We sell robot arms to builders of welding cells. They put the arm on their own steel stand and sell the complete cell. They now want a six-axis MIG/MAG welding arm that comes ready to weld, with wire feeder, spool holder, torch and laser seam tracker, because buying those separately costs them weeks per cell. Plan on about 500 a year. It should cost us no more than about €7,000 to build, without cabinet and welding source.

It needs 1410 mm reach to the wrist centre and must carry 6 kg at the tool flange, torch and tracker included, with the centre of mass up to 100 mm in front of the flange. The base should swing at least 150° each way to serve a station on either side. Moves between seams count for cycle time: 150°/s on the three big axes, 300°/s on the wrist. It has to come back to a taught point within ±0.1 mm and weld right round a pipe in one pass at 300 A. The shops are full of grinding dust and spatter, so IP54. What customers complain about most is a welding cable that hangs beside the forearm and snags on fixtures. Please solve that.

Their stands have a flat steel top, 480 mm square, and are built for 200 kg, which must cover everything we deliver except the wire. The tool face has to be ISO 9409-1-63-4-M6, and the wire comes on standard 300 mm EN ISO 544 spools of 15 kg. Our cabinet has 220 V servo drives and 24 V. If an arm fails, they want to put another on the same stand without teaching every weld again.

# The design

**What the arm has to hold up**

The worst static case is the arm stretched out level with 6 kg, centred 100 mm ahead of the flange. I split the 1410 mm into 160 from the base axis to the shoulder, 600 for the lower arm, and a forearm of 630 set 160 above the elbow axis. √(630² + 160²) = 650, and 160 + 600 + 650 = 1410.

My mass budget past the shoulder, with levers from J2, is: lower arm 15 kg at 0.30 m, elbow with two drives 20 kg at 0.70 m, forearm 12 kg at 1.05 m, wrist 4 kg at 1.28 m, load 6 kg at 1.45 m and feeder 5 kg at 0.50 m. That sums to 47.4 kg·m, or about 465 N·m, and 4 kg of harness at 0.5 m adds 20. A 2 kW motor of 6.4 N·m through 121:1 at 75% efficiency gives 580 N·m, and the reducer is rated at 600. So J2 needs no balancer, which saves a spring unit and its pivots. J3 sees about 144 N·m by the same sum and has 225.

The budget also places the wire. A 15 kg spool beside the feeder would add 15 × 9.81 × 0.50 = 74 N·m at J2 and eat most of what its continuous rating leaves. The spool therefore sits on the turret, and only the feeder rides on the elbow. There it pushes wire straight down the J4 axis, and the torch cable stays short.

Repeatability decides the gearing. A planetary box with 3 arcminutes of play would move the wrist 1.2 mm at full reach. I use cycloidal reducers on J1 to J3 and strain-wave units on J4 to J6.

**Getting the cable out of the way**

The easy layout hangs the torch cable beside the forearm, which is the complaint. Running it inside means J4 and J6 must be hollow. The 160 mm elbow offset helps, because the cable's axis passes over the 75 mm radius barrel of the J3 drive.

The wrist motors could stand behind the elbow and drive through concentric shafts, but those would crowd the J4 bore and add bevel gears at the wrist. I put two 200 W motors across the forearm instead, with a belt to each side of the fork. Apart from the torch cable, only their leads have to pass through the J4 bore. The 16 mm torch cable runs in a 20/18 stainless liner. The leads, 4 and 5 mm thick, lie in the 6.5 mm gap between the liner and a 35/33 tube.

J6 is driven from the J5 axis by a pair of mitre gears, so its motor must also turn when J5 moves, and the controller has to allow for that. A hardened 20/18 tube carries the torch cable through the J6 unit's 21 mm bore, 0.5 mm clear all round. At the wrist's entry the cable bends over a 45 mm radius mouth, which is 53 mm at its centre, or about three diameters. A rotary coupling in the torch keeps J6 from twisting it.

Static load on J5 is 6 × 9.81 × 0.2 = 11.8 N·m plus about 1 for the wrist itself, against 22.

At the base, a motor on the J1 axis is the simplest drive, but every lead would then loop round the outside through 316° of swing. I set the motor 105 mm off the axis with a 25:80 gear pair into a hollow reducer, 104:1 in all. A tube of 44 mm bore takes every lead and hose that goes up into the arm. The pair's 0.1 mm of backlash at 80 mm radius is divided by 32.54, so it costs 0.05 mm at full reach.

The arm's harness enters the hollow lower arm on the J2 axis, leaves it on the inner face and crosses J3 in a rolling loop. The welding lead crosses J3 as a free arch up to the feeder, well back from the work.

**Links for 500 a year**

Die casting cannot form the closed hollows of the arm links, and its tools would be spread over few pieces. Welded boxes need jigs, stress relief and the same machining afterwards. Cored sand castings suit the volume and the €7,000. They ask for 1.2° to 2° of draft, 3 mm or more of stock on most milled faces, and bosses where a screw needs more depth than the wall gives.

Base and turret are ductile iron with 8 mm walls. Weight there hardly loads the drives, and iron is stiff and cheap. The links past J2 are A356 in T6, with 7 mm walls in the lower arm and elbow. Those castings come to roughly 30 kg. In iron at the same walls they would be about 80, which breaks both the 200 kg limit and the J2 budget.

The lower arm is carried from one side, as one casting. A fork round the elbow would need a second leg and bearing. Fore and aft, its slimmest section is 108 × 80 mm, with a section modulus of about 55 cm³ after rounding. J2's full 1500 N·m peak gives 27 MPa there. A hard stop brings several times that.

The 18 M10 screws at J2 need care. At about 50 kN each, a 16 mm head over an 11 mm hole presses on 106 mm², or 470 MPa, which crushes aluminium. A 4 mm C45 ring under the heads brings it down to about 180 MPa, still near the yield of cast A356-T6, so the preload that lasts must be worked out. J3 gets the same.

The other pieces follow their shapes:
- Plates, brackets and load rings are laser-cut steel.
- The J1 gears are 16MnCr5, hobbed and case-hardened.
- Shafts and the tool flange are turned.
- Tracker case and clamps are milled 6061.
- The wrist guide has a groove round three sides and a bell mouth, which would not leave a plain mould, so it is printed in PA12 powder.

Motors, reducers, bearings, belts, feeder, torch and spool hub are bought.

**Stops, sealing and the live wire**

Cast lugs and dogs stop J1 and J2 on polyurethane pads, 1° and 2° past the controller's limits. Stretched and loaded, the arm has about 62 kg·m² about J1. I estimate 4 more for the turret and, through the gearing, 26 for the motor's rotor and the gear pair. At 175°/s that is ½ × 92 × 3.05² = 428 J. The motor's peak of 1225 N·m adds 69 J over 7 mm of pad travel, so the blow peaks near 2 × 497 / 0.007 = 142 kN. A pad stiffens as it flattens, so I size the stop for 200 kN. The controller slows each move before its limit, so only a fault brings such a hit, but then the stop alone keeps the arm off anyone standing beyond it.

A lug 20 mm thick would yield from about 80 kN, and a dog 34 mm wide at its root from little more. Bending strength goes with the square of the thickness. J1's lug is therefore 36 mm thick, good for about 80 × (36/20)² = 259 kN, and the turret's dog is 58 mm wide at its root, good for about 80 × (58/34)² = 233 kN. Together they cost 7° of swing each way, which we can spare. The turret's 8 mm skirt behind the dog, the base's deck under the lug, J1's reducer and the foot's screws and pins take the same blow and are not in these sums. They must still be worked out for it. The model has nothing added there, and no arm may be released until that is done.

J2's stop is still too weak. The stretched arm has about 46 kg·m² about J2, and I estimate 25 more for the motor's rotor. At 175°/s that is ½ × 71 × 3.05² = 330 J. The motor's peak of 1500 N·m adds 87 J over 7 mm at 121 mm radius, so the blow peaks near 2 × 417 / 0.007 = 119 kN. The lug is about 42 × 34 mm where it leaves the turret, a section modulus of 10 cm³, and is struck some 35 mm further out. At 250 to 320 MPa it yields from about 70 to 90 kN, and the lower arm's aluminium dogs are no stronger. Lug and dogs must be made stronger, the lower arm and J2's reducer worked out for the blow, and no arm may be released before that either. J3 has a sleeved screw as its stop, which still needs the same sum before release. J4 to J6 have no hard stop and rely on the controller's limits.

O-rings and lip seals close the grease rooms, and cover rims go on with liquid gasket. The wrist motors' room is shut off from the cable trough. The wire is live while welding, so an insulating bush and washer keep its outlet off the earthed spool bracket.

**Assembly and exchange**

A 420 mm square plate is welded to the stand. It has four M16 threads, a round pin and a diamond pin. The base drops onto the pins, so a new arm lands where the old one stood. Slots at J1 to J4 and J6 take a 6 mm gauge key, and J5 takes a 4 mm pin, to set the zeros.

The turret goes onto its reducer and base first, then the J2 drive and lower arm. Forearm, wrist and elbow are built on the bench and bolted on as one. Torch, tracker, feeder, spool holder and harness come last, and the side covers, hub lid and connector plate come off again for the harness. The J4 belt is tensioned with its cover on, through two plugged holes.

**Against the brief**

- Reach: met, 1410 mm.
- 6 kg, 100 mm out: met on static torque at J2 to J6, on estimated link masses (J4 sees the same 13 N·m as J5 and a few more from the forearm's own offset, against 70; J6 would see 3.5 against 22 even with all 6 kg at the tracker's 59 mm off its axis). Carrying it at full speed is to be tested.
- Base swing: met, ±158°.
- Speed: to be tested. The gearing is set for 175, 175 and 185°/s, then 330, 360 and 600°/s. All six motors then run above their rated speed of about 3,000 rpm, from 3,040 at J1 to 5,000 at J6, so the 2 kW motors are ordered for up to 5,000 rpm and the smaller ones for up to 6,000.
- ±0.1 mm: to be tested. J1's gear backlash alone can take 0.05 mm on reversal, and its reducer's lost motion, up to an arcminute by makers' lists, 0.4 mm more. The controller must therefore approach each point from one side.
- Round a pipe in one pass: met in J6's range, 360° each way. Whether the tracker's lines last through whole turns is to be tested.
- 300 A: to be tested. The torch is rated at 350 A, but the 35 mm² cable runs warm in its liner through J4 and in the wrist tube.
- IP54: missed at the spool, whose cover has an open face and a window, and at the feeder's bare rolls; both need closed covers. The rest is to be tested.
- Welding cable off the forearm: met in that it no longer hangs beside it. The trough and the fork are open, though, and the cable's slack stands out of them by a centimetre or two; whether that snags is to be tested. The tracker's data and air lines still run outside and loop at the wrist, and they can snag. So can the welding lead's arch and the wire conduit's bow, which stand free round the elbow. The tracker's 8 mm data cable fits neither the 6.5 mm gap in J4 nor the 2 mm to spare beside the torch cable in J6, and the torch's coupling fills the way out, so bringing the lines inside takes larger hollow units at both and a torch mount that lets them out: does the buyer want to pay for that, or may the lines stay outside? That would not take in the arch or the bow, so the buyer must also say whether those may stay.
- 480 mm stand top: met, the plate is 420 mm. The sockets at the rear reach 245 mm from the centre, 5 mm past the stand's edge, and their plugs go further: does the buyer have room there?
- 200 kg: to be tested on the scales. It should be about 176 kg without wire, but that takes the bare arm at 145 kg, from a similar one, so the pieces' own masses must be summed first.
- Tool face, spool, and the cabinet's 220 V and 24 V: met. The face has four M6 on 63 mm and a 40 mm pilot, the 50 mm hub leaves 104 mm for the spool's 103, and the servo motors take 220 V, brakes and feeder 24 V.
- Exchange without re-teaching: to be tested with a sample weld.
- €7,000: not costed; quotes must settle it. Sand castings, stock drives, two shared motor sizes and no balancer serve it.

Other weak spots are the torch cable's life at a three-diameter bend, the walls and the reducer behind the J1 stop, J2's lug and dogs, pads that must be renewed after a hard hit, and reducers held by friction without dowels. Three diameters is less than makers usually allow a moving cable, so the mouth must grow or a suppler cable be found. The wrist motors' leads, twisted half a turn each way over 220 mm in J4, need a life test, and the reducers' grip a sum.

design.py (build123d, millimetres) builds the pieces and their assembly, and ends with product, the parts list, where each made piece names the folder of its shop programs. Part 1 of 6:

FILE: design.py
"""Six-axis arc welding robot, 1410 reach, 6 kg, with wire feeder, spool holder, torch and laser seam tracker.

Each link is drawn in its own frame: x forward, y to the robot's left, z up (along the lower arm on that link).
A casting is its skin, less its cored room, less what the mill takes.
"""
import functools
import math
from bisect import bisect
from collections import namedtuple
from itertools import accumulate

from build123d import *


UP, DOWN, FRONT, REAR, LEFT, RIGHT = (Vector(v) for v in ((0, 0, 1), (0, 0, -1), (1, 0, 0), (-1, 0, 0), (0, 1, 0), (0, -1, 0)))
ORIGIN = Vector(0, 0, 0)

# ---- Axes
SHOULDER_OUT, SHOULDER_UP, ARM, ELBOW_OFFSET, FOREARM, FLANGE_OUT = 160, 440, 600, 160, 630, 100
POSE = {"J1": -8.5, "J2": 21, "J3": 39, "J4": -92, "J5": -47, "J6": 18}
RANGE = {"J1": (-158, 158), "J2": (-75, 135), "J3": (-170, 83), "J4": (-180, 180), "J5": (-130, 130), "J6": (-360, 360)}
J2_AT, J3_AT, J4_AT, J5_AT = Vector(SHOULDER_OUT, 0, SHOULDER_UP), Vector(0, 0, ARM), Vector(0, 0, ELBOW_OFFSET), Vector(FOREARM, 0, 0)

# ---- Shop sizes
STOCK, DRAFT, LEAD_IN, EDGE_BREAK = 3, 2, 0.5, 0.5
PITCH = {3: 0.5, 4: 0.7, 5: 0.8, 6: 1, 8: 1.25, 10: 1.5, 12: 1.75, 16: 2}
TAP_DRILL = {3: 2.5, 4: 3.3, 5: 4.2, 6: 5, 8: 6.8, 10: 8.5, 12: 10.2, 16: 14}
CLEAR = {3: 3.4, 4: 4.5, 5: 5.5, 6: 6.6, 8: 9, 10: 11, 12: 13.5, 16: 18}
HEAD = {3: 5.5, 4: 7, 5: 8.5, 6: 10, 8: 13, 10: 16, 12: 18, 16: 24}
SOCKET = {3: 2.5, 4: 3, 5: 4, 6: 5, 8: 6, 10: 8, 12: 10, 16: 14}
SLIP, TIGHT = 0.02, 0.012  # off the diameter of a pilot, and of the bore that grips a bearing
O_RING, O_GROOVE, O_GROOVE_DEPTH, BOARD_T, BUSH_WALL = 2, 3, 1.5, 1.6, 1.5
FINE = 1.5  # the pitch of glands and panel sockets
ZERO_W, ZERO_DEPTH, ZERO_PIN, ZERO_PIN_R = 6, 3, 4, 37  # at an axis's zero a gauge key enters a slot in both links; on J5 a pin
LOAD_RING_W, LOAD_RING_T = 9, 4  # steel under the J2 and J3 output screws: its width beside the holes

# ---- Servo motors, each with brake and absolute encoder: catalogue sizes
Servo = namedtuple("Servo", "name frame pilot spigot pcd screw flange shaft reach key stator brake encoder cap grams")
SERVO_2000 = Servo("AC servo motor 130 frame 2 kW 220 V 6.4 N m max 5000 rpm with 24 V brake and absolute encoder", 130, 110, 6, 145, 8, 14, 22, 55, 6, 104, 44, 27, 100, 8200)
SERVO_750 = Servo("AC servo motor 80 frame 750 W 220 V 2.4 N m max 6000 rpm with 24 V brake and absolute encoder", 80, 70, 3, 90, 6, 8, 19, 35, 6, 86, 38, 24, 60, 3100)
SERVO_400 = Servo("AC servo motor 60 frame 400 W 220 V 1.27 N m max 6000 rpm with 24 V brake and absolute encoder", 60, 50, 3, 70, 5, 7, 14, 30, 5, 90, 26, 24, 58, 1700)
SERVO_200 = Servo("AC servo motor 60 frame 200 W 220 V 0.64 N m max 6000 rpm with 24 V brake and absolute encoder", 60, 50, 3, 70, 5, 7, 14, 30, 5, 54, 26, 20, 45, 1100)

# ---- Two-stage cycloidal reducers with their main bearings; z = 0 is the seat of the case, the output looks along +z
Cycloid = namedtuple("Cycloid", "name outer pilot back flange nose carrier out hole case_pcd case_screws case_m out_pcd out_screws out_m ratio grams")
RV1 = Cycloid("hollow cycloidal reducer RV-50C 490 N m", 222, 182, 18, 22, 176, 150, 52, 67, 206, 8, 8, 122, 9, 10, 32.54, 14600)
RV2 = Cycloid("cycloidal reducer RV-60N 121:1 600 N m", 183, 152, 28, 24, 152, 138, 38, 42, 168, 16, 8, 108, 18, 10, 121, 8900)
RV3 = Cycloid("cycloidal reducer RV-25N 126:1 245 N m", 133, 112, 26, 20, 108, 94, 36, 34, 123, 16, 6, 76, 16, 8, 126, 3800)

# ---- Strain-wave reducers with crossed roller bearings, in the same frame
Wave = namedtuple("Wave", "name outer pilot back flange output out shaft bore case_pcd case_screws case_m out_pcd out_screws out_m ratio grams")
SW4 = Wave("hollow strain wave reducer size 32 50:1 76 N m", 110, 80, 4, 26, 142, 46, 45, 36, 98, 12, 5, 131, 12, 5, 50, 3100)
SW5 = Wave("strain wave reducer size 17 80:1 22 N m with input shaft", 79, 63, 6, 21, 50, 26, 10, 0, 71, 6, 4, 27, 6, 5, 80, 680)
SW6 = Wave("hollow strain wave reducer size 20 50:1 25 N m, shaft 30, bore 21", 90, 70, 22, 12, 70, 22, 30, 21, 81, 8, 4, 58, 8, 4, 50, 950)

# ---- Stops of J1 and J2: a cast dog meets a cast lug on a polyurethane pad, which gives 7 under the stretched arm at full speed
BUFFER_PAD, BUFFER_T, BUFFER_SEAT, BUFFER_HOLES = (44, 32), 12, 4, [(15.5, 8), (15.5, -8)]  # its screws lie beside the face that is struck
J1_OVERRUN, J2_OVERRUN = 1, 2  # degrees from the controller's limit to the pad

# ---- Rubber-lined clamps, which anchor the leads on both sides of a joint
Clamp = namedtuple("Clamp", "bore height width m stud")
BASE_CLAMP, MOTOR_CLAMP, WELDING_CLAMP = Clamp(39, 52, 16, 10, 11), Clamp(18.5, 70, 16, 10, 11), Clamp(25.5, 80, 16, 10, 11)
ELBOW_CLAMP, CONDUIT_CLAMP, TOOL_CLAMP = Clamp(22, 26, 16, 10, 15), Clamp(8, 100, 16, 10, 16), Clamp(12, 20, 8, 5, 8)

# ---- Stand plate and base
PLATE, PLATE_T = 420, 16
FOOT, FOOT_T, ANCHORS, ANCHOR_SEAT = 325, 20, 270, 19
FOOT_DOWEL, FOOT_DOWEL_AT, DOWEL_DEPTH = (10, 22), (103, 148), 12  # a round pin and a diamond pin, across the foot
COVER_DOWEL, DOWEL_SHANK = (4, 12), FOOT_DOWEL[1] / 2  # the belt cover has such a pair too
FOOT_DIAMOND, COVER_DIAMOND = (10.01, 9.96, 2, 7), (4.01, 3.97, 1, 2.8)  # shank m6, head e8, land and width; the lands stand square to the line between the two pins
BARREL_R, BASE_TOP, BASE_WALL, DECK, BASE_DRAFT = 161, 158, 8, 150, 1.2
PEDESTAL_R, J1_OUT, J1_WEB, J1_WEB_HOLE, DRAIN_R = 86, 192, 16, 76, 30
BOX_END, BOX_W, BOX_TOP, PORT_W, PORT_H, PORT_Z = -212, 214, 142, 176, 110, 72  # connector box
PANEL_W, PANEL_H, PANEL_T, PANEL_SCREWS = 208, 126, 4, (194, 104)
DATA_COUPLER_AT, AIR_COUPLER_AT, DATA_COUPLER, AIR_COUPLER = (26, -4), (26, -30), 16, 12  # the tracker's lines
SOCKET_Y, SOCKET_CUTS, SOCKET_SCREWS, EARTH_AT = (-62, -12), ((35, 86), (35, 66)), ((32, 103), (32, 83)), (68, 38)  # power in size 16B, signals in 10B
WELD_SOCKET_AT, WELD_SOCKET, WELD_SOCKET_KEYS = (28, 30), 20, (26, 5)  # two keys take the twist of the plug
CELL_BOARD, CELL_BOARD_AT, CELL_BOARD_SCREWS, STANDOFF, BATTERY_SCREWS, BATTERY_EAR = (38, 46), (64, -19), (30, 38), 6, 62, 3
CAP_AZIMUTH, CAP_HEIGHTS, CAP_D = 56, (134, 86), 28
J1_TUBE, J1_TUBE_BORE, J1_TUBE_FLANGE, TUBE_FLANGE_T = 50, 44, 84, 6
J1_LUG_END, J1_LUG_T, J1_LUG_TOP, J1_LUG_FOOT, J1_BUTTRESS_R = 146, 36, 194, 62, 100  # the stop's lug, at the rear
J1_DOG_R, J1_DOG_Z, J1_DOG_ROOT = 118, (163, 208), (156, 45)  # the turret's dog: tip, from and to, and the corner of its foot
J1_BEND, J1_BEND_Z, BASE_CLAMP_X = 70, 140, -96  # the leads' way from the sockets to the J1 tube
BUFFER_D, BUFFER_H, STOP_M, STOP_SPACER = 25, 25, 12, 13  # the J3 stop is a screw on a steel spacer, in a soft sleeve

# ---- Turret
SKIRT, SKIRT_R, TURRET_TOP, TURRET_WALL = 160, 163, 330, 8
DOME = [(SKIRT_R, SKIRT - STOCK), (176, 178), (180, 205), (176, 238), (161, 273), (135, 305), (100, 324), (55, 331)]
J1_SEAT, J1_RING_R, GEAR_ROOM_R = J1_OUT + RV1.out, 117, 87
MODULE, PINION_TEETH, WHEEL_TEETH, WHEEL_Z, WHEEL_W, WHEEL_WEB, WHEEL_BORE, WHEEL_PCD, BACKLASH = 2, 25, 80, 276, 18, 10, 62, 76, 0.1
PINION_W, PINION_HUB, PINION_L = 22, 36, 49
J1_MOTOR_AT = Vector(-MODULE * (PINION_TEETH + WHEEL_TEETH) / 2, 0, TURRET_TOP)
GEAR_BEARING, GEAR_BEARING_Z, J1_TUBE_TOP, J1_DECK = (55, 72, 9), 314, 342, 316  # the centre gear's upper bearing
J1_SEAL, J1_ROOF_HOLE = (J1_TUBE, GEAR_BEARING[1], 8), GEAR_BEARING[1] - 2 * STOCK
SHOULDER_R, SHOULDER_END, MOTOR_FACE, J2_SEAT = 105, -80, 8, -50
MOTOR_BOSS = 21  # keeps the motors' screw holes out of the grease
# z, x from, x to, y from, y to, fullness (left, right), parting
TURRET_NECK = [(205, 40, 168, -84, 84, (2.4, 2.4), 0), (245, 42, 178, -104, 88, (2.4, 2.8), 0), (290, 46, 192, -102, 64, (2.4, 3.2), 0), (335, 54, 214, -82, 22, (2.6, 4), 0),
               (375, 60, 240, -75, 8, (3, 5), 0), (410, 62, 255, -74, 6, (3, 5), 0), (438, 64, 258, -74, 6, (3, 5), 0)]
SIDE_PAD, SIDE_PAD_X, SIDE_PAD_Z, SIDE_PAD_FACE, SIDE_PAD_SCREWS = (110, 68), -20, 270, 200, (76, 36)
HARNESS_LUG, HARNESS_LUG_AT, HARNESS_LUG_END = (64, 54), (15, 202), -226
GLAND_D, ARM_GLAND_D, ARM_GLAND_BEND, GLAND_H, ARM_EXIT = 40, 32, 25, 18, Vector(0, -97, 270)  # the harness's ways, wide enough for its plugs
SLEEVE_D, SLEEVE_Y, SLEEVE_H = 30, -205, 28
LIFTING_M, LIFTING_DEPTH = 12, 18  # the eye, and threads for two hoist rings round the centre of mass
TOP_LUG, TOP_LUG_Z, TOP_LUG_END = (30, 50), 550, -42
J2_LUG, J2_LUG_ANGLE, J2_LUG_R, J2_LUG_END = (32, 40), 218, 123, -132  # the stop's lug, so many degrees from upright
TURRET_CLAMP_AT = (5, 68)  # one on each side of the J1 tube

# ---- Lower arm
HUB_R, HUB_IN, HUB_OUT, J2_WEB, ARM_WALL = 97, -84, -150, 18, 7
HEAD_R, HEAD_IN, HEAD_OUT, J3_WEB = 92, -80, -186, 16
# z, -y from, -y to, x from, x to, fullness, parting
SHANK = [(20, 90, 144, -86, 86, 4, 0), (110, 89, 150, -72, 72, 4, 0), (210, 90, 162, -59, 59, 3.6, 0), (330, 96, 176, -54, 54, 3.4, 0), (440, 98, 182, -57, 57, 3.4, 0),
         (520, 100, 181, -68, 68, 3.8, 0), (580, 106, 178, -80, 80, 4, 0)]
HUB_MOUTH, HUB_LID, HUB_LID_PCD, HUB_LID_T = 148, 180, 166, 2
HEAD_MOUTH, DOME_H, DOME_WALL, DOME_PCD, DOME_SEAT = 142, 42, 4, 158, 12
HOLDER_Y, HOLDER_H, HOLDER_BORE = -135, 30, 18
LEAD_HOLDER_AT, LEAD_HOLDER_H = Vector(0, -177, 360), 22
J2_BUFFER_R, J2_BUFFER_Y, J2_DOG_W, J2_DOG_TIP, J2_DOG_ROOT = 121, -125, 50, 14, (55, 86)  # the two dogs that carry the J2 pads
STOP_RIB_AT, STOP_RIB, STOP_RIB_END = Vector(0, -95, 523), (24, 23), 74  # its two ends meet the J3 stop

# ---- Elbow
J3_BARREL_R, J3_SEAT, ELBOW_WALL = 75, -66, 7
CASE_SEAM, CASE_FRONT, CASE_FLOOR, J4_SEAT, J4_WEB, J4_END = 66, 94, 85, 200, 14, 241
J4_BARREL = [(CASE_SEAM + 4, 74), (100, 71), (140, 68), (175, 70), (210, 76), (J4_END + STOCK, 77)]
# z, x from, x to, y from, y to, fullness (left, right), parting
ELBOW_NECK = [(-10, -55, 68, -60, 6, (3, 5), 0), (30, -40, 100, -61, 6, (3, 5), 0), (65, 32, 150, -60, 22, (3, 4.5), 0), (100, 84, 192, -58, 48, (3.5, 4), 0), (150, 90, 205, -56, 56, (4, 4), 0)]
# y, z of the belt case's outline
BELT_CASE = [(0, 235), (-38, 225), (-65, 198), (-75, 160), (-65, 122), (-38, 95), (0, 85), (38, 91), (75, 97), (110, 99), (140, 101), (157, 110), (163, 130), (164, 152), (163, 174), (157, 194),
             (140, 203), (112, 205), (84, 208), (60, 215), (33, 228)]
CASE_RIM, CASE_SEAT, BELT_COVER_H, BELT_COVER_BOSS = 10, 10, 19, 26
CASE_SCREWS = [(-49, 210), (-49, 110), (62, 208), (62, 101), (152, 192), (152, 112)]
CASE_DOWELS = [(-70, 160), (90, 202)]
BARS, BAR_TOP, BAR_HOLES, BAR_W = (120, 193), 243, 96, 20
FEEDER_PAD_Z, FEEDER_PAD_AT, FEEDER_PAD, FEEDER_PAD_SCREWS = 81, (-8, -20), (76, 54), (48, 26)
J3_BUFFER, J3_BUFFER_R, J3_BUFFER_FACE = 43, 112, -76
ELBOW_CLAMP_AT = Vector(-92, -12, 0)
MARK_PAD, MARK_PAD_X, MARK_PAD_ANGLE, MARK_PAD_R = (22, 34), 235, 58, 80  # the raised pad on the barrel's rim

# ---- Belts, 5 mm pitch
BELT_PITCH, PITCH_LINE, BELT_BACK, GROOVE_D, GROOVE_DEPTH, PULLEY_FLANGE = 5, 0.57, 1.7, 3, 2.2, 2
Pulley = namedtuple("Pulley", "teeth width bore key screw")
J4_DRIVER, J4_DRIVEN, WRIST_DRIVER, WRIST_DRIVEN = Pulley(28, 14, 14, 5, 4), Pulley(42, 14, 48, 5, 4), Pulley(20, 11, 14, 5, 4), Pulley(20, 11, 10, 3, 4)
J4_CENTRES, J5_CENTRES, J6_CENTRES, J4_DROP, WRIST_DROP = 117, 242.5, 307.5, 8, 51
J4_MOTOR_AT = Vector(CASE_FLOOR, math.sqrt(J4_CENTRES**2 - J4_DROP**2), ELBOW_OFFSET - J4_DROP)
J4_TEETH_X, J4_BEARING, J4_BEARING_X, J4_SHAFT_BORE, J4_SOCKET = 57, (45, 58, 7), 46, 37, (58, 178, 195)
J4_TUBE, J4_TUBE_BORE, J4_TUBE_END, J4_TUBE_FLANGE, J4_TUBE_PCD, J4_TUBE_PILOT, J4_FLANGE_T = 35, 33, 256, 80, 70, 41, 6
TUBE_BUSH, TUBE_BUSH_L = 39, 10  # carries the far end of the tube
J4_LINER, J4_LINER_BORE, J4_LINER_ENDS = 20, 18, (26, 270)  # parts the torch cable from the wrist motors' leads
J4_GROMMET, J4_GROMMET_L, J4_LEAD_R = 37, 6, 13.5
J4_LEADS = {"J5 power": (5, -45), "J5 encoder": (4, -75), "J6 power": (5, 45), "J6 encoder": (4, 75)}  # diameter, and degrees from below
J4_SPIRAL = (-10, -32, -57, -82, -107, -128, -140, -138, -122, -102)
COVER_FACE = CASE_SEAM - BELT_COVER_BOSS
J4_TUBE_START, J4_COLLAR = COVER_FACE - 4, (44, COVER_FACE - 11)
MOTOR_PLATE_T, MOTOR_PLATE_EARS, EAR_W, MOTOR_WINDOW, SLIDE = 5, 78, 18, (66, 62), 4
J4_PLATE_L, WRIST_PLATE_L, J4_PLATE, J4_WINDOW = 93, 97, (72, 10), (65, 66)  # the J4 plate (side, corner) shuts its window wherever it is slid
J4_KEY_L, BEVEL_KEY_L, KEYSEAT = 14, 10, 0.6  # DIN 6885; the seat's depth as a share of the key

# ---- Forearm
ROOT, ROOT_R, ROOT_WALL, CHEEK_RIM, FORK_GAP, FORK_START, CHEEK_FLOOR, CHEEK_SEAT, TROUGH_FLOOR = 243, 76, 21, 77, 100, 448, 56, 59, -14
# x, z of the side covers' outline
CHEEK = [(266, -8), (271, 6), (286, 10), (311, 8), (337, -2), (368, -8), (414, -4), (472, 11), (528, 28), (586, 46), (630, 53), (657, 47), (677, 27), (684, 0), (677, -27), (657, -47), (630, -53),
         (560, -62), (490, -75), (420, -88), (355, -93), (308, -93), (285, -88), (270, -73), (265, -42)]
CHEEK_SPINE, CHEEK_MIDDLE = [(310, -44), (400, -47), (500, -27), (630, 0)], (475, -20)
CHEEK_SCREWS = [(270.5, -38), (312, -88), (431.5, -81), (513.5, -64.5), (605.5, -50.5), (678.5, 6), (583.5, 39.5), (482.5, 8.5), (384, -13.5), (294, 5)]
SCOOP = [(263, 84), (270, 58), (286, 32), (322, 11), (365, 1), (400, -1)]
COVER_CROWN = [(0, 0), (4, 0.4), (8.5, 2.6), (12, 7), (14, 14), (15, 24)]  # height, inset
COVER_ROOM = [(4, 4.6), (8, 8), (10, 14), (11, 24)]
COVER_SEAT, BOSS_D, COVER_BOSS_D = 5, 9, 17
BAY, BAY_HALF = [(271, -19, 5), (271, -60, 10), (293, -83, 10), (424, -82, 8), (441, -74, 6), (441, -19, 5)], 47  # the motors' room
MOTOR_SEAT, WRIST_TEETH_Y = 54, 70.5
PLUG_WINDOW, PLUG_WINDOW_SHIFT = (40, 46), 8  # each motor's plugs are reached from the opposite belt room
LEAD_WAY, LEAD_WAY_D, LEAD_PITCH = (306, -8), 18, 7  # from the trough into each belt room
LEAD_TIE_AT, LEAD_CLIP_AT, LEAD_SLANT = Vector(333, -CHEEK_FLOOR, -15), Vector(368, -CHEEK_FLOOR, -27), 25  # they keep the J5 motor's leads on the cheek's floor, under the J6 belt
CABLE_TIES = [(DOWN, Vector(462, -66, -84)), (FRONT, Vector(686, -70, -10))]  # they hold the tracker's lines to the right cheek
TIE_HOLE, TIE_LOOP, TIE_H, CLIP_LOOP, CLIP_H = 5, 14, 11, (9.4, 5), 6.5
J5_MOTOR_AT = Vector(FOREARM - math.sqrt(J5_CENTRES**2 - WRIST_DROP**2), MOTOR_SEAT, -WRIST_DROP)
J6_MOTOR_AT = Vector(FOREARM - math.sqrt(J6_CENTRES**2 - WRIST_DROP**2), -MOTOR_SEAT, -WRIST_DROP)

# ---- Wrist
WRIST_R, WRIST_SIDE, WRIST_FRONT, SLOT_W, SLOT_END = 46, 47, 60, 33, 14
WRIST_NOSE = [(0, -44, 44, -44, 44, 4, 0), (22, -47, 47, -48, 48, 3.4, 0), (45, -48, 48, -55, 55, 2.8, 0), (WRIST_FRONT + 5, -49, 49, -58, 58, 2.6, 0)]
CAP, CAP_H, CAP_WALL, CAP_SCREWS, CAP_SEAT = (96, 117), 20, 3, (22, 100), 13.5
MITRE_MODULE, MITRE_TEETH, MITRE_FACE = 1.5, 32, 7
TRUNNION_SEAT, TRUNNION_PILOT, TRUNNION_FLANGE, TRUNNION_PCD, TRUNNION_END = 40, 51, 64, 58, 65
SUPPORT_BEARING, SHAFT_BEARING, RETAINER, RETAINER_PCD, RETAINER_T = (50, 65, 7), (10, 22, 6), (61, 83), 75, 2
GUIDE_R, GUIDE_TUBE, GUIDE_BORE, GUIDE_MOUTH, GUIDE_SCREWS, GUIDE_SEAT, GUIDE_PLAY = 43, 20, 18, 10, 72, 6, 0.25
GUIDE_END, HORN_R, HORN_W, GUIDE_RING = FLANGE_OUT - 5, 45, 23, 22  # the horn bends the torch cable on three diameters
SEAT_FLANGE, SEAT_PILOT, SEAT_HUB, SEAT_W = 52, (48, 17), (28, 19.5), SLOT_W - 1  # the wrist tube's seat, piloted in line with the J6 reducer
FLANGE_BUSH = (GUIDE_TUBE, 23, 10)  # carries the tube's far end
SHAFT_SEAL, SHAFT_SEAL_Y = (SHAFT_BEARING[0], 19, 7), 51  # between the bevel shaft's bearings
CORD_D, CORD_R, CORD_SQUEEZE, WHEEL_SEAL, WHEEL_SEAL_X = 3, 30, 0.7, (GUIDE_TUBE, 28, 4), 21.5  # they keep the mitre gears' grease in
WRIST_PLUG_AT = (27, 10, 48)
FLANGE_D, FLANGE_PILOT, FLANGE_PCD, FLANGE_M, FLANGE_PIN = 80, 40, 63, 6, 6  # ISO 9409-1-63-4-M6
FLANGE_BORE, FLANGE_CUP, FLANGE_T = FLANGE_BUSH[1], 1.5, FLANGE_OUT - WRIST_FRONT - SW6.out

# ---- Torch and tracker, from the flange's face
TORCH_D, TORCH_FLANGE_T, CLAMP_X, CLAMP_L, CLAMP_W, CLAMP_H, CLAMP_GAP, CLAMP_SCREWS = 34, 14, 70, 32, 58, 33, 1, 45
NECK_D, NECK, NOZZLE_D, NOZZLE_L, STICK_OUT = 15, [(116, 0, 0), (134, 2, 8), (165, 6, 19), (215, 8, 17), (268, 4, 9), (320, -3, 2)], 20, 48, 12
BAR_T, BAR_WIDE, BAR_END, BAR_SCREWS, BAR_PITCH = 10, 22, 290, (245, 280), 12
TOOL_CLAMP_X, TOOL_CLAMP_TURN = 134, 28
TRACKER, TRACKER_X, TRACKER_WALL, TRACKER_THICK, LID_T, LID_SCREWS = (98, 52, 38), 227, 4, 7, 2, (90, 44)  # length, depth, width
LAMP_X, LAMPS, LAMP_BOARD, LAMP_BOARD_AT, LAMP_BOARD_SCREWS, SPACER_H = 14, (4, -3.5, -11), (36, 34), (30, -1), 26, 3
SHIELD_T, SHIELD_LIP, WINDOW = 1, 17, (36, 14, 2)
BAFFLE_Y, BAFFLE_L, SHIELD_SCREWS = 21.5, 25, [(-11, 15), (11, 15), (0, -11)]  # a second lip between arc and window; screws from the window's middle
KNIFE, KNIFE_Z, KNIFE_GAP = (34, 14, 3), 12, (30, 6, 1)  # turns the air across the glass
CAMERA_AT, LASER_AT, LASER_TILT, OPTIC_H, OPTIC_SCREWS = (66, 8), (68, -12), 8, 28, 14
CAMERA, LASER = (20, 28, 14, 10), (12, 28, 9, 8)  # width, length, barrel, nose
LAMP_HEADERS = {"J1": (-14.5, 12), "J2": (10.5, 5), "J3": (12.5, -2), "J4": (-2, -12)}  # pin 1
HEADER_PITCH = {"J1": 2, "J2": 1.5, "J3": 2, "J4": 2}  # JST PH, and ZH for the camera: no plug fits another's header
PLUG_AT, AIR_AT, AIR_JET_AT, AIR_JET = (2, 6), (-8, -10), (-1.5, 9), 2.5

# ---- Feeder and spool holder
FEEDER_PLATE_T, FEEDER_PLATE_END, FEEDER_AT, FEEDER_SCREWS = 6, -236, (-140, 42), (84, 56)
FEEDER_DISC, FEEDER_DISC_AT, KNOBS, KNOB_TOP = 124, (-145, 174), (-72, -211), 250
PLATE_TIE_AT, PLATE_CLIP_AT = Vector(-48, 48, FEEDER_PAD_Z), Vector(-60, 68, FEEDER_PAD_Z)  # under the plate, for the leads of the wrist motors and of J4
CONDUIT_CLAMP_AT, CONDUIT_CLAMP_TURN = Vector(-222, 74, FEEDER_PAD_Z), 145  # holds the conduit's bend into the feeder, and sends it off to the left
SPOOL_X, SPOOL_Z, SPOOL_HUB, SPOOL_COVER, SPOOL_COVER_W = -55, 340, 50, 312, 120
SPOOL_SEAT, SPOOL_W, WINDING_R = 26, 104, (105, 145)  # for an EN ISO 544 spool, 300 x 103; its winding empty and full
OUTLET_X, WIRE_WINDOW, WIRE_WINDOW_ANGLE = SPOOL_X + sum(WINDING_R) / 2, (84, 84), 34  # the outlet stands on the wire's tangent; the cover's window clears its whole sweep
OUTLET_BUSH, OUTLET_COLLAR, OUTLET_COLLAR_T, OUTLET_STUD, OUTLET_H = 20, 30, 4, 26, 44  # the wire is live: bush and washer keep the outlet off the bracket
BRACKET_T, BRACKET_BEND, BRACKET_BOTTOM, BRACKET_TOP, BRACKET_END, BRACKET_W, OUTLET_Y = 6, 8, 225, 556, 324, 60, 288


# ================================================================ Modelling aids
def plane(way, at=ORIGIN):
    return Plane(Vector(at), LEFT if abs(way.X) > 0.99 else FRONT if abs(way.X) < 1e-6 else UP, way)


def along(way, at=ORIGIN, turn=0):
    """The place of a piece whose z axis points that way."""
    return plane(way, at).location * Rot(0, 0, turn)


def spots(way, at, points):
    return [plane(way, at).from_local_coords(p) for p in points]


def ring(way, at, pcd, count, start=0):
    return spots(way, at, [Vector(pcd / 2, 0).rotate(Axis.Z, start + 360 * k / count) for k in range(count)])


def corners(way, at, size):
    return spots(way, at, [(u * size[0] / 2, v * size[1] / 2) for u, v in ((1, 1), (-1, 1), (-1, -1), (1, -1))])


def moved(points, by):
    return [p + by for p in points]


def swung(centre, radius, degrees, y):
    """A point beside a level axis, so many degrees forward of upright."""
    return centre + Vector(0, y, radius).rotate(Axis.Y, degrees)


def outline(points):
    """A face through (u, v) or (u, v, corner radius)."""
    shape = Face(Wire.make_polygon([p[:2] for p in points]))
    for p in points:
        if len(p) > 2:
            shape = shape.fillet_2d(p[2], [shape.vertices().sort_by_distance((*p[:2], 0))[0]])
    return shape


def box_outline(w, h, r=0):
    return outline([(u * w / 2, v * h / 2, r)[: 3 if r else 2] for u, v in ((1, 1), (-1, 1), (-1, -1), (1, -1))])


def spun(profile):
    """A solid about z from a profile of (radius, height), or from its face."""
    return Solid.revolve(Plane.XZ * (profile if isinstance(profile, Face) else outline(profile)), 360, Axis.Z)


def turned(profile, way=UP, at=ORIGIN, mode=Mode.ADD):
    revolve(plane(way, at) * (Plane.XZ * (profile if isinstance(profile, Face) else outline(profile))), Axis(at, way), mode=mode)


def stepped(*steps, bore=0, way=UP, at=ORIGIN, mode=Mode.ADD):
    """A round body from (diameter, from, to) steps."""
    rim = [(d / 2, z) for d, *ends in steps for z in ends]
    turned([(bore / 2, rim[0][1]), *rim, (bore / 2, rim[-1][1])], way, at, mode)


def curved(start, curve, end):
    """A profile: straight through start, smooth through curve, straight through end."""
    rest = [curve[-1], *end, *start, curve[0]]
    return Face(Wire([Edge.make_spline([Vector(p) for p in curve]), *(Edge.make_line(a, b) for a, b in zip(rest, rest[1:]))]))


def block(way, at, size, height, r=0, taper=0, mode=Mode.ADD):
    """A rounded block that stands on at; with taper it is a boss with draft."""
    less = height * math.tan(math.radians(taper))
    foot = plane(way, at) * box_outline(*size, r)
    if taper:
        add(Solid.make_loft([foot.outer_wire(), (plane(way, at + way * height) * box_outline(size[0] - 2 * less, size[1] - 2 * less, max(r - less, r / 2))).outer_wire()], True), mode=mode)
    else:
        extrude(foot, height, dir=way, mode=mode)


def boss(way, points, d, height, mode=Mode.ADD):
    """Cast bosses, d across at their top."""
    pattern(spun([(0, 0), (d / 2 + height * math.tan(math.radians(DRAFT)), 0), (d / 2, height), (0, height)]), way, points, mode)


def ridge(pull, way, near, far):
    """Draft for two flat sides that look along and against way: they fall off from the parting."""
    fall = 180 * math.tan(math.radians(1.5))
    sides = outline([(0, near), (180, near + fall), (180, far - fall), (0, far), (-180, far - fall), (-180, near + fall)])
    extrude(Plane(ORIGIN, pull, pull.cross(way)) * sides, 800, both=True, mode=Mode.INTERSECT)


def pattern(shape, way, points, mode=Mode.SUBTRACT):
    with Locations(*[along(way, p) for p in points]):
        add(shape, mode=mode)


def contour(points, on, inset=0, spine=None):
    """A smooth closed line through points (anticlockwise or not), drawn in by inset; beyond 6 it draws toward the spine."""
    pts = [Vector(p) for p in points]
    side = math.copysign(1, sum(a.cross(b).Z for a, b in zip(pts, pts[1:] + pts[:1])))
    run = [0, *accumulate((b - a).length for a, b in zip(pts, pts[1:] + pts[:1]))]
    line, out = Edge.make_spline(pts, periodic=True, parameters=run), []
    for p, s in zip(pts, run):
        inward = Vector(*line.geom_adaptor().DN(s, 1).Coord()).normalized().rotate(Axis.Z, 90 * side)
        q = p + inward * (min(inset, 6) if spine else inset)
        if spine and inset > 6:
            q += (Wire.make_polygon(spine, close=False).closest_points(p)[0] - q).normalized() * (inset - 6)
        out.append(on.from_local_coords(q))
    return Wire([Edge.make_spline(out, periodic=True, parameters=run)])


def stacked(points, on, levels, spine=None):
    """A solid lofted through one outline at (height, inset) levels."""
    return Solid.make_loft([contour(points, on.offset(h), inset, spine) for h, inset in levels], len(levels) == 2)


def section(x, y0, y1, z0, z1, n, mid):
    """The outline across x: y0 to y1 wide at the parting, z0 to z1 high. n: 2 an ellipse, 6 nearly square; (above, below). Both halves lean in by the draft."""
    y, half, edges = (y0 + y1) / 2, (y1 - y0) / 2, []
    for high, power in zip((z1 - mid, z0 - mid), n):
        lean = math.tan(math.radians(DRAFT)) * abs(high)
        turns = [k * math.pi / 400 for k in range(401)]
        rise = [abs(math.sin(t)) ** (2 / power) if 0 < k < 400 else 0 for k, t in enumerate(turns)]
        fine = [(x, y + (half - lean * r) * math.copysign(abs(math.cos(t)) ** (2 / power), math.cos(t)), mid + high * r) for t, r in zip(turns, rise)]
        run = [0, *accumulate(math.dist(a, b) for a, b in zip(fine, fine[1:]))]
        marks = [(bisect(run, s := run[-1] * k / 12) - 1, s) for k in range(1, 12)]
        points = [Vector(fine[0]), *(Vector(fine[i]) + (Vector(fine[i + 1]) - Vector(fine[i])) * ((s - run[i]) / (run[i + 1] - run[i])) for i, s in marks), Vector(fine[-1])]
        ways = [Vector(0, -lean, way * high).normalized() * (run[-1] / 12) for way in (1, -1)]
        edges.append(Edge.make_spline(points, ways, parameters=list(range(13)), scale=False))
    return Wire(edges)


def even(rows, count=14):
    """Rows at even steps, on curves that pass through the given ones and never overshoot them."""
    flat = [(*r[:5], *(r[5] if isinstance(r[5], tuple) else (r[5], r[5])), r[6]) for r in rows]
    steps = [b[0] - a[0] for a, b in zip(flat, flat[1:])]
    rates = [[(v - u) / h for u, v in zip(a, b)] for a, b, h in zip(flat, flat[1:], steps)]
    slopes = [rates[0], *([2 * p * q / (p + q) if p * q > 0 else 0 for p, q in zip(a, b)] for a, b in zip(rates, rates[1:])), rates[-1]]
    out = []
    for i in range(count):
        s, k = i * sum(steps) / (count - 1), 0
        while k < len(steps) - 1 and s > steps[k]:
            s, k = s - steps[k], k + 1
        t, h = s / steps[k], steps[k]
        r = [(1 + 2 * t) * (1 - t) ** 2 * a + t * (1 - t) ** 2 * h * p + t * t * (3 - 2 * t) * b + t * t * (t - 1) * h * q for a, b, p, q in zip(flat[k], flat[k + 1], slopes[k], slopes[k + 1])]
        out.append((*r[:5], (r[5], r[6]), r[7]))
    return out


def body(rows, at=Plane.XY, wall=0):
    """A smooth solid through rows; with wall, the room inside it."""
    if wall:
        near = [(rows[max(k - 1, 0)], rows[min(k + 1, len(rows) - 1)]) for k in range(len(rows))]
        rows = [(r[0], *(r[i] + wall * math.hypot(1, (b[i] - a[i]) / (b[0] - a[0])) * (1 if i % 2 else -1) for i in range(1, 5)), r[5], r[6]) for r, (a, b) in zip(rows, near)]
        rows = [(*r[:6], min(r[6], r[4] - 5)) for r in rows]
    return Solid.make_loft([at * section(*r) for r in even(rows)])


UPRIGHT, ARMWISE = Plane(ORIGIN, UP, LEFT), Plane(ORIGIN, UP, FRONT)

# ---- Machined features. Each is cut from the piece and noted in its list, which the programs and the thread lists are made from.
Cut = namedtuple("Cut", "kind way points size depth more")
CUTS = []


def piece(make):
    @functools.cache
    @functools.wraps(make)
    def made(*sizes):
        first = len(CUTS)
        part = make(*sizes)
        part.cuts, CUTS[first:] = CUTS[first:], []
        return part
    return made


def face(way, at, size, stock=STOCK + 4, r=12, cored=0):
    """Takes the stock off a round or oblong seat at at."""
    CUTS.append(Cut("face", way, [at], size, stock, {"r": r, "cored": cored}))
    if isinstance(size, tuple):
        block(way, at, size, stock, r, mode=Mode.SUBTRACT)
    else:
        stepped((size, 0, stock), bore=cored, way=way, at=at, mode=Mode.SUBTRACT)


def spotface(way, points, d, stock):
    CUTS.append(Cut("spotface", way, points, d, stock, {}))
    pattern(Solid.make_cylinder(d / 2, stock), way, points)


def bore(way, at, d, depth, cored=0, fit=False, lead=LEAD_IN):
    """A round seat below at, with a lead-in. cored: the hole that is there before."""
    CUTS.append(Cut("bore", way, [at], d, depth, {"cored": cored, "fit": fit, "lead": lead}))
    turned([(0, 0), *([(d / 2 + lead, 0), (d / 2, -lead)] if lead else [(d / 2, 0)]), (d / 2, -depth), (0, -depth)], way, at, Mode.SUBTRACT)


def lead_in(way, at, d):
    """A chamfer on the far end of a bore."""
    CUTS.append(Cut("lead-in", way, [at], d, LEAD_IN, {}))
    turned([(0, 0), (d / 2 + LEAD_IN, 0), (d / 2 - LEAD_IN, -2 * LEAD_IN), (0, -2 * LEAD_IN)], way, at, Mode.SUBTRACT)


def break_edge(way, rim):
    """Takes the sharp edge off all round a cut face that looks that way; rim is its outline."""
    CUTS.append(Cut("edge", way, [rim.center()], None, EDGE_BREAK, {"rim": rim}))
    inner, outer = (rim.offset_2d(s * EDGE_BREAK * k).translate(-way * (EDGE_BREAK * (1 + s * k))) for s, k in ((-1, 2), (1, 1)))
    add(Solid.extrude(Face(outer), way * (3 * EDGE_BREAK)) - Solid.make_loft([outer, inner], True), mode=Mode.SUBTRACT)


def pocket(way, at, size, depth, r, cored=None):
    CUTS.append(Cut("pocket", way, [at], size, depth, {"r": r, "cored": cored}))
    block(way, at - way * depth, size, depth, r, mode=Mode.SUBTRACT)


def groove(way, at, ring_bore):
    """A face groove that squeezes its O-ring by a quarter."""
    CUTS.append(Cut("groove", way, [at], ring_bore + O_RING, O_GROOVE_DEPTH, {}))
    stepped((ring_bore + O_RING + O_GROOVE, -O_GROOVE_DEPTH, 0), bore=ring_bore + O_RING - O_GROOVE, way=way, at=at, mode=Mode.SUBTRACT)


def motor_ring_bore(servo):
    """The O-ring under a motor's flange lies between its pilot and its edge."""
    return (servo.pilot + servo.frame) // 2 - 1


def point(d, depth):
    """The bottom of a drilled hole."""
    return [(d / 2, -depth), (0, -depth - d / 2 * math.tan(math.radians(20)))]


def drill(way, points, d, depth, above=0):
    CUTS.append(Cut("drill", way, points, d, depth, {"above": above}))
    pattern(spun([(0, above), (d / 2, above), *point(d, depth)]), way, points)


def ream(way, points, d, depth):
    CUTS.append(Cut("ream", way, points, d, depth, {"above": 0}))
    pattern(spun([(0, 0), (d / 2, 0), (d / 2, -depth), ((d - 0.2) / 2, -depth), *point(d - 0.2, depth + 1)]), way, points)


def tap_drill(m, pitch):
    return TAP_DRILL[m] if pitch == PITCH.get(m) else m - pitch


def tap(way, points, m, depth, above=0, pitch=None):
    """Threads of that depth; the drill goes two pitches further."""
    pitch = pitch or PITCH[m]
    CUTS.append(Cut("tap", way, points, m, depth, {"above": above, "pitch": pitch}))
    pattern(spun([(0, above), (m / 2, above), (m / 2, -depth), (tap_drill(m, pitch) / 2, -depth), *point(tap_drill(m, pitch), depth + 2 * pitch)]), way, points)


def slot(way, start, end, width, depth):
    """A slot as wide as its cutter, between two centres."""
    CUTS.append(Cut("slot", way, [start], width, depth, {"end": end}))
    extrude(Plane(start, end - start, way) * Face(belt_line((end - start).length, width / 2, width / 2)), depth, dir=-way, mode=Mode.SUBTRACT)


def zero_slot(way, centre, outward, start, end, depth=ZERO_DEPTH):
    """One of the two radial slots that line up at an axis's zero."""
    slot(way, centre + outward * start, centre + outward * end, ZERO_W, depth)


def keyseat(shaft, key, middle, length):
    """DIN 6885, toward +x."""
    slot(FRONT, *(Vector(shaft / 2, 0, middle + s * (length - key) / 2) for s in (-1, 1)), key, KEYSEAT * key)


def threads(part):
    return [{"male": False, "d": c.size, "pitch": c.more["pitch"], "from": list(p), "to": list(p - c.way * c.depth)} for c in part.cuts if c.kind == "tap" for p in c.points]


def blend(builder, radius):
    """Rounds the seam that the last feature made with the body before it."""
    fillet(builder.edges(Select.NEW), radius)


# ================================================================ Skins of the castings, with their machining stock
J1_LUG_FACES = [Plane(Vector(BUFFER_PAD[0] / 2 - J1_LUG_END, 0, J1_LUG_TOP - BUFFER_PAD[1] / 2) + way * (J1_LUG_T / 2), FRONT, way) for way in (LEFT, RIGHT)]


def j2_dog_plane(side):
    """In the lower arm's frame, as it meets the lug forward (1) or backward (-1): u runs out along the lug, v away from it."""
    out = UP.rotate(Axis.Y, J2_LUG_ANGLE - RANGE["J2"][side > 0] - side * J2_OVERRUN)
    return Plane(LEFT * J2_BUFFER_Y, out, RIGHT * side)


J2_DOG_FACE = J2_LUG[1] / 2 + BUFFER_T
J2_DOG_FACES = [Plane(on.from_local_coords((J2_BUFFER_R, J2_DOG_FACE)), RIGHT, -on.y_dir) for on in map(j2_dog_plane, (1, -1))]


@functools.cache
def j2_lug():
    grown = -2 * J2_LUG_END * math.tan(math.radians(BASE_DRAFT))
    with BuildPart() as lug:
        block(RIGHT, UP * J2_LUG_R, (J2_LUG[1] + grown, J2_LUG[0] + grown), -J2_LUG_END, 5, BASE_DRAFT)
    return Pos(J2_AT) * Rot(0, J2_LUG_ANGLE, 0) * lug.part


@functools.cache
def base_skin():
    lean = math.tan(math.radians(BASE_DRAFT))
    rim = BARREL_R - lean * (BASE_TOP + STOCK - FOOT_T)
    with BuildPart() as skin:
        turned([(0, -STOCK), (FOOT, -STOCK), (FOOT, FOOT_T + 1.5), (BARREL_R, FOOT_T + 1.5, 8), (rim, BASE_TOP + STOCK), (rim - BASE_WALL, BASE_TOP + STOCK), (rim - BASE_WALL - 1, DECK, 4),
                (PEDESTAL_R + 12, DECK, 8), (PEDESTAL_R, J1_OUT + 2 * STOCK), (0, J1_OUT + 2 * STOCK)])
        block(UP, DOWN * STOCK, (FOOT, FOOT), 220, 12, BASE_DRAFT, Mode.INTERSECT)
        block(UP, Vector(BOX_END - 6 + 55, 0, -STOCK), (110, BOX_W), BOX_TOP + STOCK, 8, BASE_DRAFT)
        for end, width, top in ((J1_LUG_END, J1_LUG_T, J1_LUG_TOP), (J1_BUTTRESS_R, J1_LUG_FOOT - 4, J1_LUG_TOP - 2), (BARREL_R - BASE_WALL, J1_LUG_FOOT, BASE_TOP - 1)):  # the lug, its buttress and its foot
            grown = 2 * lean * (top - DECK + 1)
            block(UP, Vector(-(end + PEDESTAL_R - 8) / 2, 0, DECK - 1), (end - PEDESTAL_R + 8 + grown, width + grown), top - DECK + 1, 3, BASE_DRAFT)
    return skin.part


@functools.cache
def turret_skin():
    with BuildPart() as tower:
        for way in (LEFT, RIGHT):
            block(way, Vector(J1_MOTOR_AT.X, 0, TURRET_TOP - 37), (SERVO_2000.frame + 14, 86), SERVO_2000.frame / 2 + 5, 14, DRAFT)
    with BuildPart() as skin:
        turned(curved([(0, SKIRT - 7), (SKIRT_R - 14, SKIRT - 7)], DOME, [(0, TURRET_TOP + 6)]))
        add(body(TURRET_NECK, UPRIGHT))
        blend(skin, 20)
        add(tower.part)
        blend(skin, 3)
        block(LEFT, Vector(SIDE_PAD_X, 60, SIDE_PAD_Z), (SIDE_PAD[0] + 10, SIDE_PAD[1] + 10), SIDE_PAD_FACE + STOCK - 60, 16, DRAFT)
        blend(skin, 8)
        block(RIGHT, Vector(HARNESS_LUG_AT[0], -120, HARNESS_LUG_AT[1]), (HARNESS_LUG[0] + 7, HARNESS_LUG[1] + 7), -HARNESS_LUG_END - 120, 12, DRAFT)
        blend(skin, 8)
        turned([(0, SHOULDER_END - STOCK), (SHOULDER_R - 3, SHOULDER_END - STOCK), (SHOULDER_R, 0), (SHOULDER_R - 1, MOTOR_FACE + STOCK, 6), (0, MOTOR_FACE + STOCK)], LEFT, J2_AT)
        for way, height in ((RIGHT, -TOP_LUG_END), (LEFT, 3)):
            block(way, Vector(SHOULDER_OUT, 0, TOP_LUG_Z), TOP_LUG, height, 12, DRAFT)
        add(j2_lug())
    return skin.part


@functools.cache
def arm_skin():
    with BuildPart() as hub:
        turned([(0, HUB_OUT - 6), (HUB_R - 1, HUB_OUT - 6, 10), (HUB_R, (HUB_IN + HUB_OUT) / 2), (HUB_R - 1, HUB_IN + 6, 10), (0, HUB_IN + 6)], LEFT)
        ridge(FRONT, LEFT, HUB_OUT - 5.5, HUB_IN + 5.5)
    with BuildPart() as head:
        turned([(0, HEAD_OUT - 6), (HEAD_R, HEAD_OUT - 6), (HEAD_R, HEAD_IN - 16, 16), (HEAD_R - 13.5, HEAD_IN + 6), (0, HEAD_IN + 6)], LEFT, J3_AT)
        ridge(FRONT, LEFT, HEAD_OUT - 5.5, HEAD_IN + 5.5)
    with BuildPart() as dogs:
        tip = J2_BUFFER_R + BUFFER_PAD[1] / 2 + 2
        for side in (1, -1):
            extrude(j2_dog_plane(side) * outline([(J2_DOG_ROOT[0], J2_DOG_FACE), (tip, J2_DOG_FACE, 2), (tip - 2, J2_DOG_FACE + J2_DOG_TIP, 8), J2_DOG_ROOT]), J2_DOG_W, both=True)
        ridge(FRONT, LEFT, J2_BUFFER_Y - J2_DOG_W / 2, J2_BUFFER_Y + J2_DOG_W / 2)
    with BuildPart() as skin:
        add(body(SHANK, ARMWISE))
        add(hub.part)
        blend(skin, 12)
        add(head.part)
        blend(skin, 6)
        for way in (FRONT, REAR):
            block(way, STOP_RIB_AT, STOP_RIB, STOP_RIB_END, 5, DRAFT)
        add(dogs.part)
    return skin.part


@functools.cache
def arm_cover_skin(wall=0):
    with BuildPart() as skin:
        crown = [(HEAD_R - wall - 0.5, -STOCK - bool(wall)), (HEAD_R - wall - 3, 9 - wall / 3), (76 - wall * 0.7, 24 - wall * 0.8), (45, 37 - wall), (10, DOME_H - wall)]
        turned(curved([(0, crown[0][1])], crown, [(0, DOME_H - wall)]))
    return skin.part

@functools.cache
def elbow_skin():
    with BuildPart() as skin:
        turned(curved([(0, CASE_SEAM + 4)], [(r, x) for x, r in J4_BARREL], [(0, J4_END + 8)]), FRONT, J4_AT)
        add(body(ELBOW_NECK, UPRIGHT))
        turned([(0, J3_SEAT - STOCK), (J3_BARREL_R - 2.5, J3_SEAT - STOCK), (J3_BARREL_R, 0), (J3_BARREL_R - 1, MOTOR_FACE + STOCK, 6), (0, MOTOR_FACE + STOCK)], LEFT)
        add(belt_case())
        pattern(elbow_bar(), UP, [Vector(x, 0, BAR_TOP) for x in BARS], Mode.ADD)
        for way, height in ((RIGHT, FEEDER_PAD[1] / 2 - FEEDER_PAD_AT[1]), (LEFT, FEEDER_PAD[1] / 2 + FEEDER_PAD_AT[1])):
            block(way, Vector(FEEDER_PAD_AT[0], 0, FEEDER_PAD_Z - 18), (FEEDER_PAD[0] + 4, 45), height, 6, DRAFT)
        boss(RIGHT, [swung(ORIGIN, J3_BUFFER_R, J3_BUFFER, 0)], BUFFER_D + 4, STOCK - J3_BUFFER_FACE)
        for way, height in ((RIGHT, 13 - ELBOW_CLAMP_AT.Y), (LEFT, 3)):
            block(way, FRONT * (ELBOW_CLAMP_AT.X + 15 - STOCK), (30, 26), height, 4, DRAFT)
        outward = UP.rotate(Axis.X, -MARK_PAD_ANGLE)
        block(outward, J4_AT + FRONT * MARK_PAD_X + outward * (MARK_PAD_R - 7), MARK_PAD, 7, 6, 36)
    return skin.part


@functools.cache
def elbow_bar():
    half, side, foot = (BAR_HOLES + BAR_W) / 2, BAR_W / 2, ELBOW_OFFSET + 15 - BAR_TOP
    with BuildPart() as bar:
        extrude(Plane.XY.offset(foot) * outline([(side + 2, 0), (side, half, 9), (-side, half, 9), (-side - 2, 0), (-side, -half, 9), (side, -half, 9)]), 10 - foot, dir=UP)
        extrude(Plane.YZ * outline([(-70, foot), (70, foot), (70, STOCK - 1), (0, STOCK + 1.5), (-70, STOCK - 1)]), 20, both=True, mode=Mode.INTERSECT)
    return bar.part


@functools.cache
def belt_case():
    with BuildPart() as case:
        add(stacked(BELT_CASE, Plane.YZ, [(CASE_SEAM - 10, -0.5), (CASE_FRONT - 8, -0.5), (CASE_FRONT - 2, 1.5), (CASE_FRONT + 6, 9)]))
        ridge(LEFT, FRONT, CASE_SEAM - 7, CASE_FRONT + 4)
    return case.part


@functools.cache
def belt_cover_skin():
    with BuildPart() as skin:
        add(stacked(BELT_CASE, Plane.YZ.offset(CASE_SEAM), [(STOCK, -0.2), (-7, 0.3), (-13, 1.6), (-17, 4.5), (-BELT_COVER_H, 10)]))
        boss(REAR, [J4_AT + FRONT * (CASE_SEAM - 10)], J4_TUBE_FLANGE + 4, BELT_COVER_BOSS + STOCK - 10)
    return skin.part


SIDEWAYS = Plane.XZ  # u along the forearm, v up, height toward the right


@functools.cache
def forearm_skin():
    with BuildPart() as half:
        add(stacked(CHEEK, SIDEWAYS, [(0, -5.5), (30, -4.4), (58, -3), (CHEEK_RIM + STOCK, -1.2)]))
    with BuildPart() as horn:
        turned([(0, ROOT - 6), (ROOT_R, ROOT - 6), (ROOT_R, 290, 150), (ROOT_R - 14, 385), (0, 385)], FRONT)
        ridge(LEFT, FRONT, ROOT - 5, 384)
        for side in (100, -100):
            add(Solid.extrude(SIDEWAYS * curved([(420, 84)], SCOOP, [(420, SCOOP[-1][1])]), (-STOCK, side, -STOCK)), mode=Mode.SUBTRACT)
    with BuildPart() as skin:
        add(half.part)
        mirror(about=Plane.XZ)
        add(horn.part)
    return skin.part


@functools.cache
def side_cover_skin():
    return stacked(CHEEK, Plane.XY, [(-STOCK, -0.15), *COVER_CROWN[1:]], CHEEK_SPINE)


@functools.cache
def wrist_skin():
    with BuildPart() as skin:
        turned([(0, -WRIST_SIDE - 6), (WRIST_R, -WRIST_SIDE - 1, 7), (WRIST_R, WRIST_SIDE + 1, 7), (0, WRIST_SIDE + 6)], LEFT)
        add(body(WRIST_NOSE))
        extrude(SIDEWAYS * outline([(-60, -70), (WRIST_FRONT + 2, -70), (WRIST_FRONT + 4.5, 0), (WRIST_FRONT + 2, 70), (-60, 70)]), 60, both=True, mode=Mode.INTERSECT)
    return skin.part


# ================================================================ Bolt circles: where each screw's head bears or its thread starts
J1_OUT_SCREWS = ring(DOWN, UP * (J1_OUT - J1_WEB), RV1.out_pcd, RV1.out_screws)
J1_CASE_HOLES = ring(DOWN, UP * J1_SEAT, RV1.case_pcd, RV1.case_screws, 180 / RV1.case_screws)
J1_MOTOR_HOLES = ring(UP, J1_MOTOR_AT, SERVO_2000.pcd, 4, 45)
J2_MOTOR_AT, J3_MOTOR_AT = J2_AT + LEFT * MOTOR_FACE, LEFT * MOTOR_FACE
J2_OUT, J3_OUT = J2_SEAT - RV2.out, J3_SEAT - RV3.out
J2_CASE_HOLES = ring(RIGHT, J2_AT + LEFT * J2_SEAT, RV2.case_pcd, RV2.case_screws, 180 / RV2.case_screws)
J2_MOTOR_HOLES = ring(LEFT, J2_MOTOR_AT, SERVO_2000.pcd, 4, 45)
J2_OUT_SCREWS = ring(RIGHT, LEFT * (J2_OUT - J2_WEB), RV2.out_pcd, RV2.out_screws)
J3_CASE_HOLES = ring(RIGHT, LEFT * J3_SEAT, RV3.case_pcd, RV3.case_screws, 180 / RV3.case_screws)
J3_MOTOR_HOLES = ring(LEFT, J3_MOTOR_AT, SERVO_750.pcd, 4, 45)
J3_OUT_SCREWS = ring(RIGHT, J3_AT + LEFT * (J3_OUT - J3_WEB), RV3.out_pcd, RV3.out_screws)
J4_CASE_SCREWS = ring(REAR, J4_AT + FRONT * (J4_SEAT - J4_WEB), SW4.case_pcd, SW4.case_screws, 15)
J4_OUT_HOLES = ring(REAR, FRONT * (J4_SEAT + SW4.out), SW4.out_pcd, SW4.out_screws, 15)
J5_CASE_HOLES = ring(LEFT, J5_AT + LEFT * CHEEK_SEAT, SW5.case_pcd, SW5.case_screws, 30)
J5_OUT = CHEEK_SEAT - SW5.out
J5_OUT_SCREWS = ring(RIGHT, LEFT * (J5_OUT - 6), SW5.out_pcd, SW5.out_screws, 30)
J6_CASE_HOLES = ring(FRONT, FRONT * WRIST_FRONT, SW6.case_pcd, SW6.case_screws, 22.5)
TRUNNION_HOLES = ring(RIGHT, RIGHT * TRUNNION_SEAT, TRUNNION_PCD, 6, 30)
RETAINER_HOLES = ring(RIGHT, J5_AT + RIGHT * CHEEK_SEAT, RETAINER_PCD, 4, 45)
CAP_HOLES = corners(FRONT, FRONT * WRIST_FRONT, CAP_SCREWS)
GUIDE_HOLES = [Vector(SLOT_END, 0, s * GUIDE_SCREWS / 2) for s in (1, -1)]
ANCHOR_HOLES = corners(UP, UP * ANCHOR_SEAT, (ANCHORS, ANCHORS))
FOOT_DOWELS = [Vector(FOOT_DOWEL_AT) * s for s in (1, -1)]
PORT_AT = Vector(BOX_END, 0, PORT_Z)
PANEL_HOLES = corners(REAR, PORT_AT, PANEL_SCREWS)
CAP_WAY = FRONT.rotate(Axis.Z, CAP_AZIMUTH)
BASE_CAPS = [CAP_WAY * (BARREL_R - 4.5) + UP * z for z in CAP_HEIGHTS]
DRAIN_AT = CAP_WAY * DRAIN_R + UP * (J1_OUT - TUBE_FLANGE_T)
SIDE_PAD_HOLES = corners(LEFT, Vector(SIDE_PAD_X, SIDE_PAD_FACE, SIDE_PAD_Z), SIDE_PAD_SCREWS)
J1_PLUGS = [Vector(32, s * 56, TURRET_TOP - 3) for s in (1, -1)]
LUG_AT = Vector(HARNESS_LUG_AT[0], HARNESS_LUG_END, HARNESS_LUG_AT[1])
SLEEVE_HOLDER_AT = Vector(LUG_AT.X, SLEEVE_Y, LUG_AT.Z + HARNESS_LUG[1] / 2 - 1)
TOP_LUG_AT = Vector(SHOULDER_OUT, TOP_LUG_END / 2, TOP_LUG_Z + TOP_LUG[1] / 2 - 1)
EYE_AT = Vector(SIDE_PAD_X, 165, SIDE_PAD_Z + SIDE_PAD[1] / 2 - 1)
J2_PLUGS, J3_PLUGS = ring(LEFT, J2_MOTOR_AT, 164, 2, 0), ring(LEFT, J3_MOTOR_AT, 106, 2, 90)  # grease in and out
BASE_CLAMP_AT = Vector(BASE_CLAMP_X, 0, J1_BEND_Z - J1_BEND + BASE_CLAMP.height)
TURRET_CLAMP_SEATS = [Vector(TURRET_CLAMP_AT[0], s * TURRET_CLAMP_AT[1], J1_PLUGS[0].Z) for s in (1, -1)]
J3_BUFFER_AT = swung(ORIGIN, J3_BUFFER_R, J3_BUFFER, J3_BUFFER_FACE)
ARM_EARTH_AT = Vector(24, J2_OUT - J2_WEB, -12)
HUB_LID_HOLES = ring(RIGHT, LEFT * HUB_OUT, HUB_LID_PCD, 6)
DOME_HOLES = ring(RIGHT, J3_AT + LEFT * HEAD_OUT, DOME_PCD, 4, 25)
HOLDER_AT = J3_AT + Vector(0, HOLDER_Y, HEAD_R)
CASE_HOLES, DOWEL_HOLES = ([Vector(CASE_SEAM, y, z) for y, z in points] for points in (CASE_SCREWS, CASE_DOWELS))
J4_PLATE_HOLES = [J4_MOTOR_AT + UP * (s * MOTOR_PLATE_EARS / 2) for s in (1, -1)]
J4_KEY_HOLES = [Vector(CASE_SEAM - BELT_COVER_H, p.Y, p.Z) for p in J4_PLATE_HOLES]
J4_TUBE_HOLES = ring(REAR, J4_AT + FRONT * COVER_FACE, J4_TUBE_PCD, 4, 45)
FEEDER_PAD_HOLES = corners(UP, Vector(*FEEDER_PAD_AT, FEEDER_PAD_Z), FEEDER_PAD_SCREWS)
CHEEK_HOLES = {s: [Vector(x, s * CHEEK_RIM, z) for x, z in CHEEK_SCREWS] for s in (1, -1)}
WRIST_PLATE_HOLES = {s: [at + FRONT * (u * MOTOR_PLATE_EARS / 2) for u in (1, -1)] for s, at in ((1, J5_MOTOR_AT), (-1, J6_MOTOR_AT))}
PLUG_WINDOWS = {s: Vector(at.X - s * PLUG_WINDOW_SHIFT, s * CHEEK_FLOOR, at.Z) for s, at in ((1, J6_MOTOR_AT), (-1, J5_MOTOR_AT))}
LEAD_WAYS = {s: Vector(LEAD_WAY[0], s * CHEEK_FLOOR, LEAD_WAY[1]) for s in (1, -1)}
WRIST_PLUGS = {s: Vector(WRIST_PLUG_AT[0], s * WRIST_PLUG_AT[1], s * WRIST_PLUG_AT[2]) for s in (1, -1)}
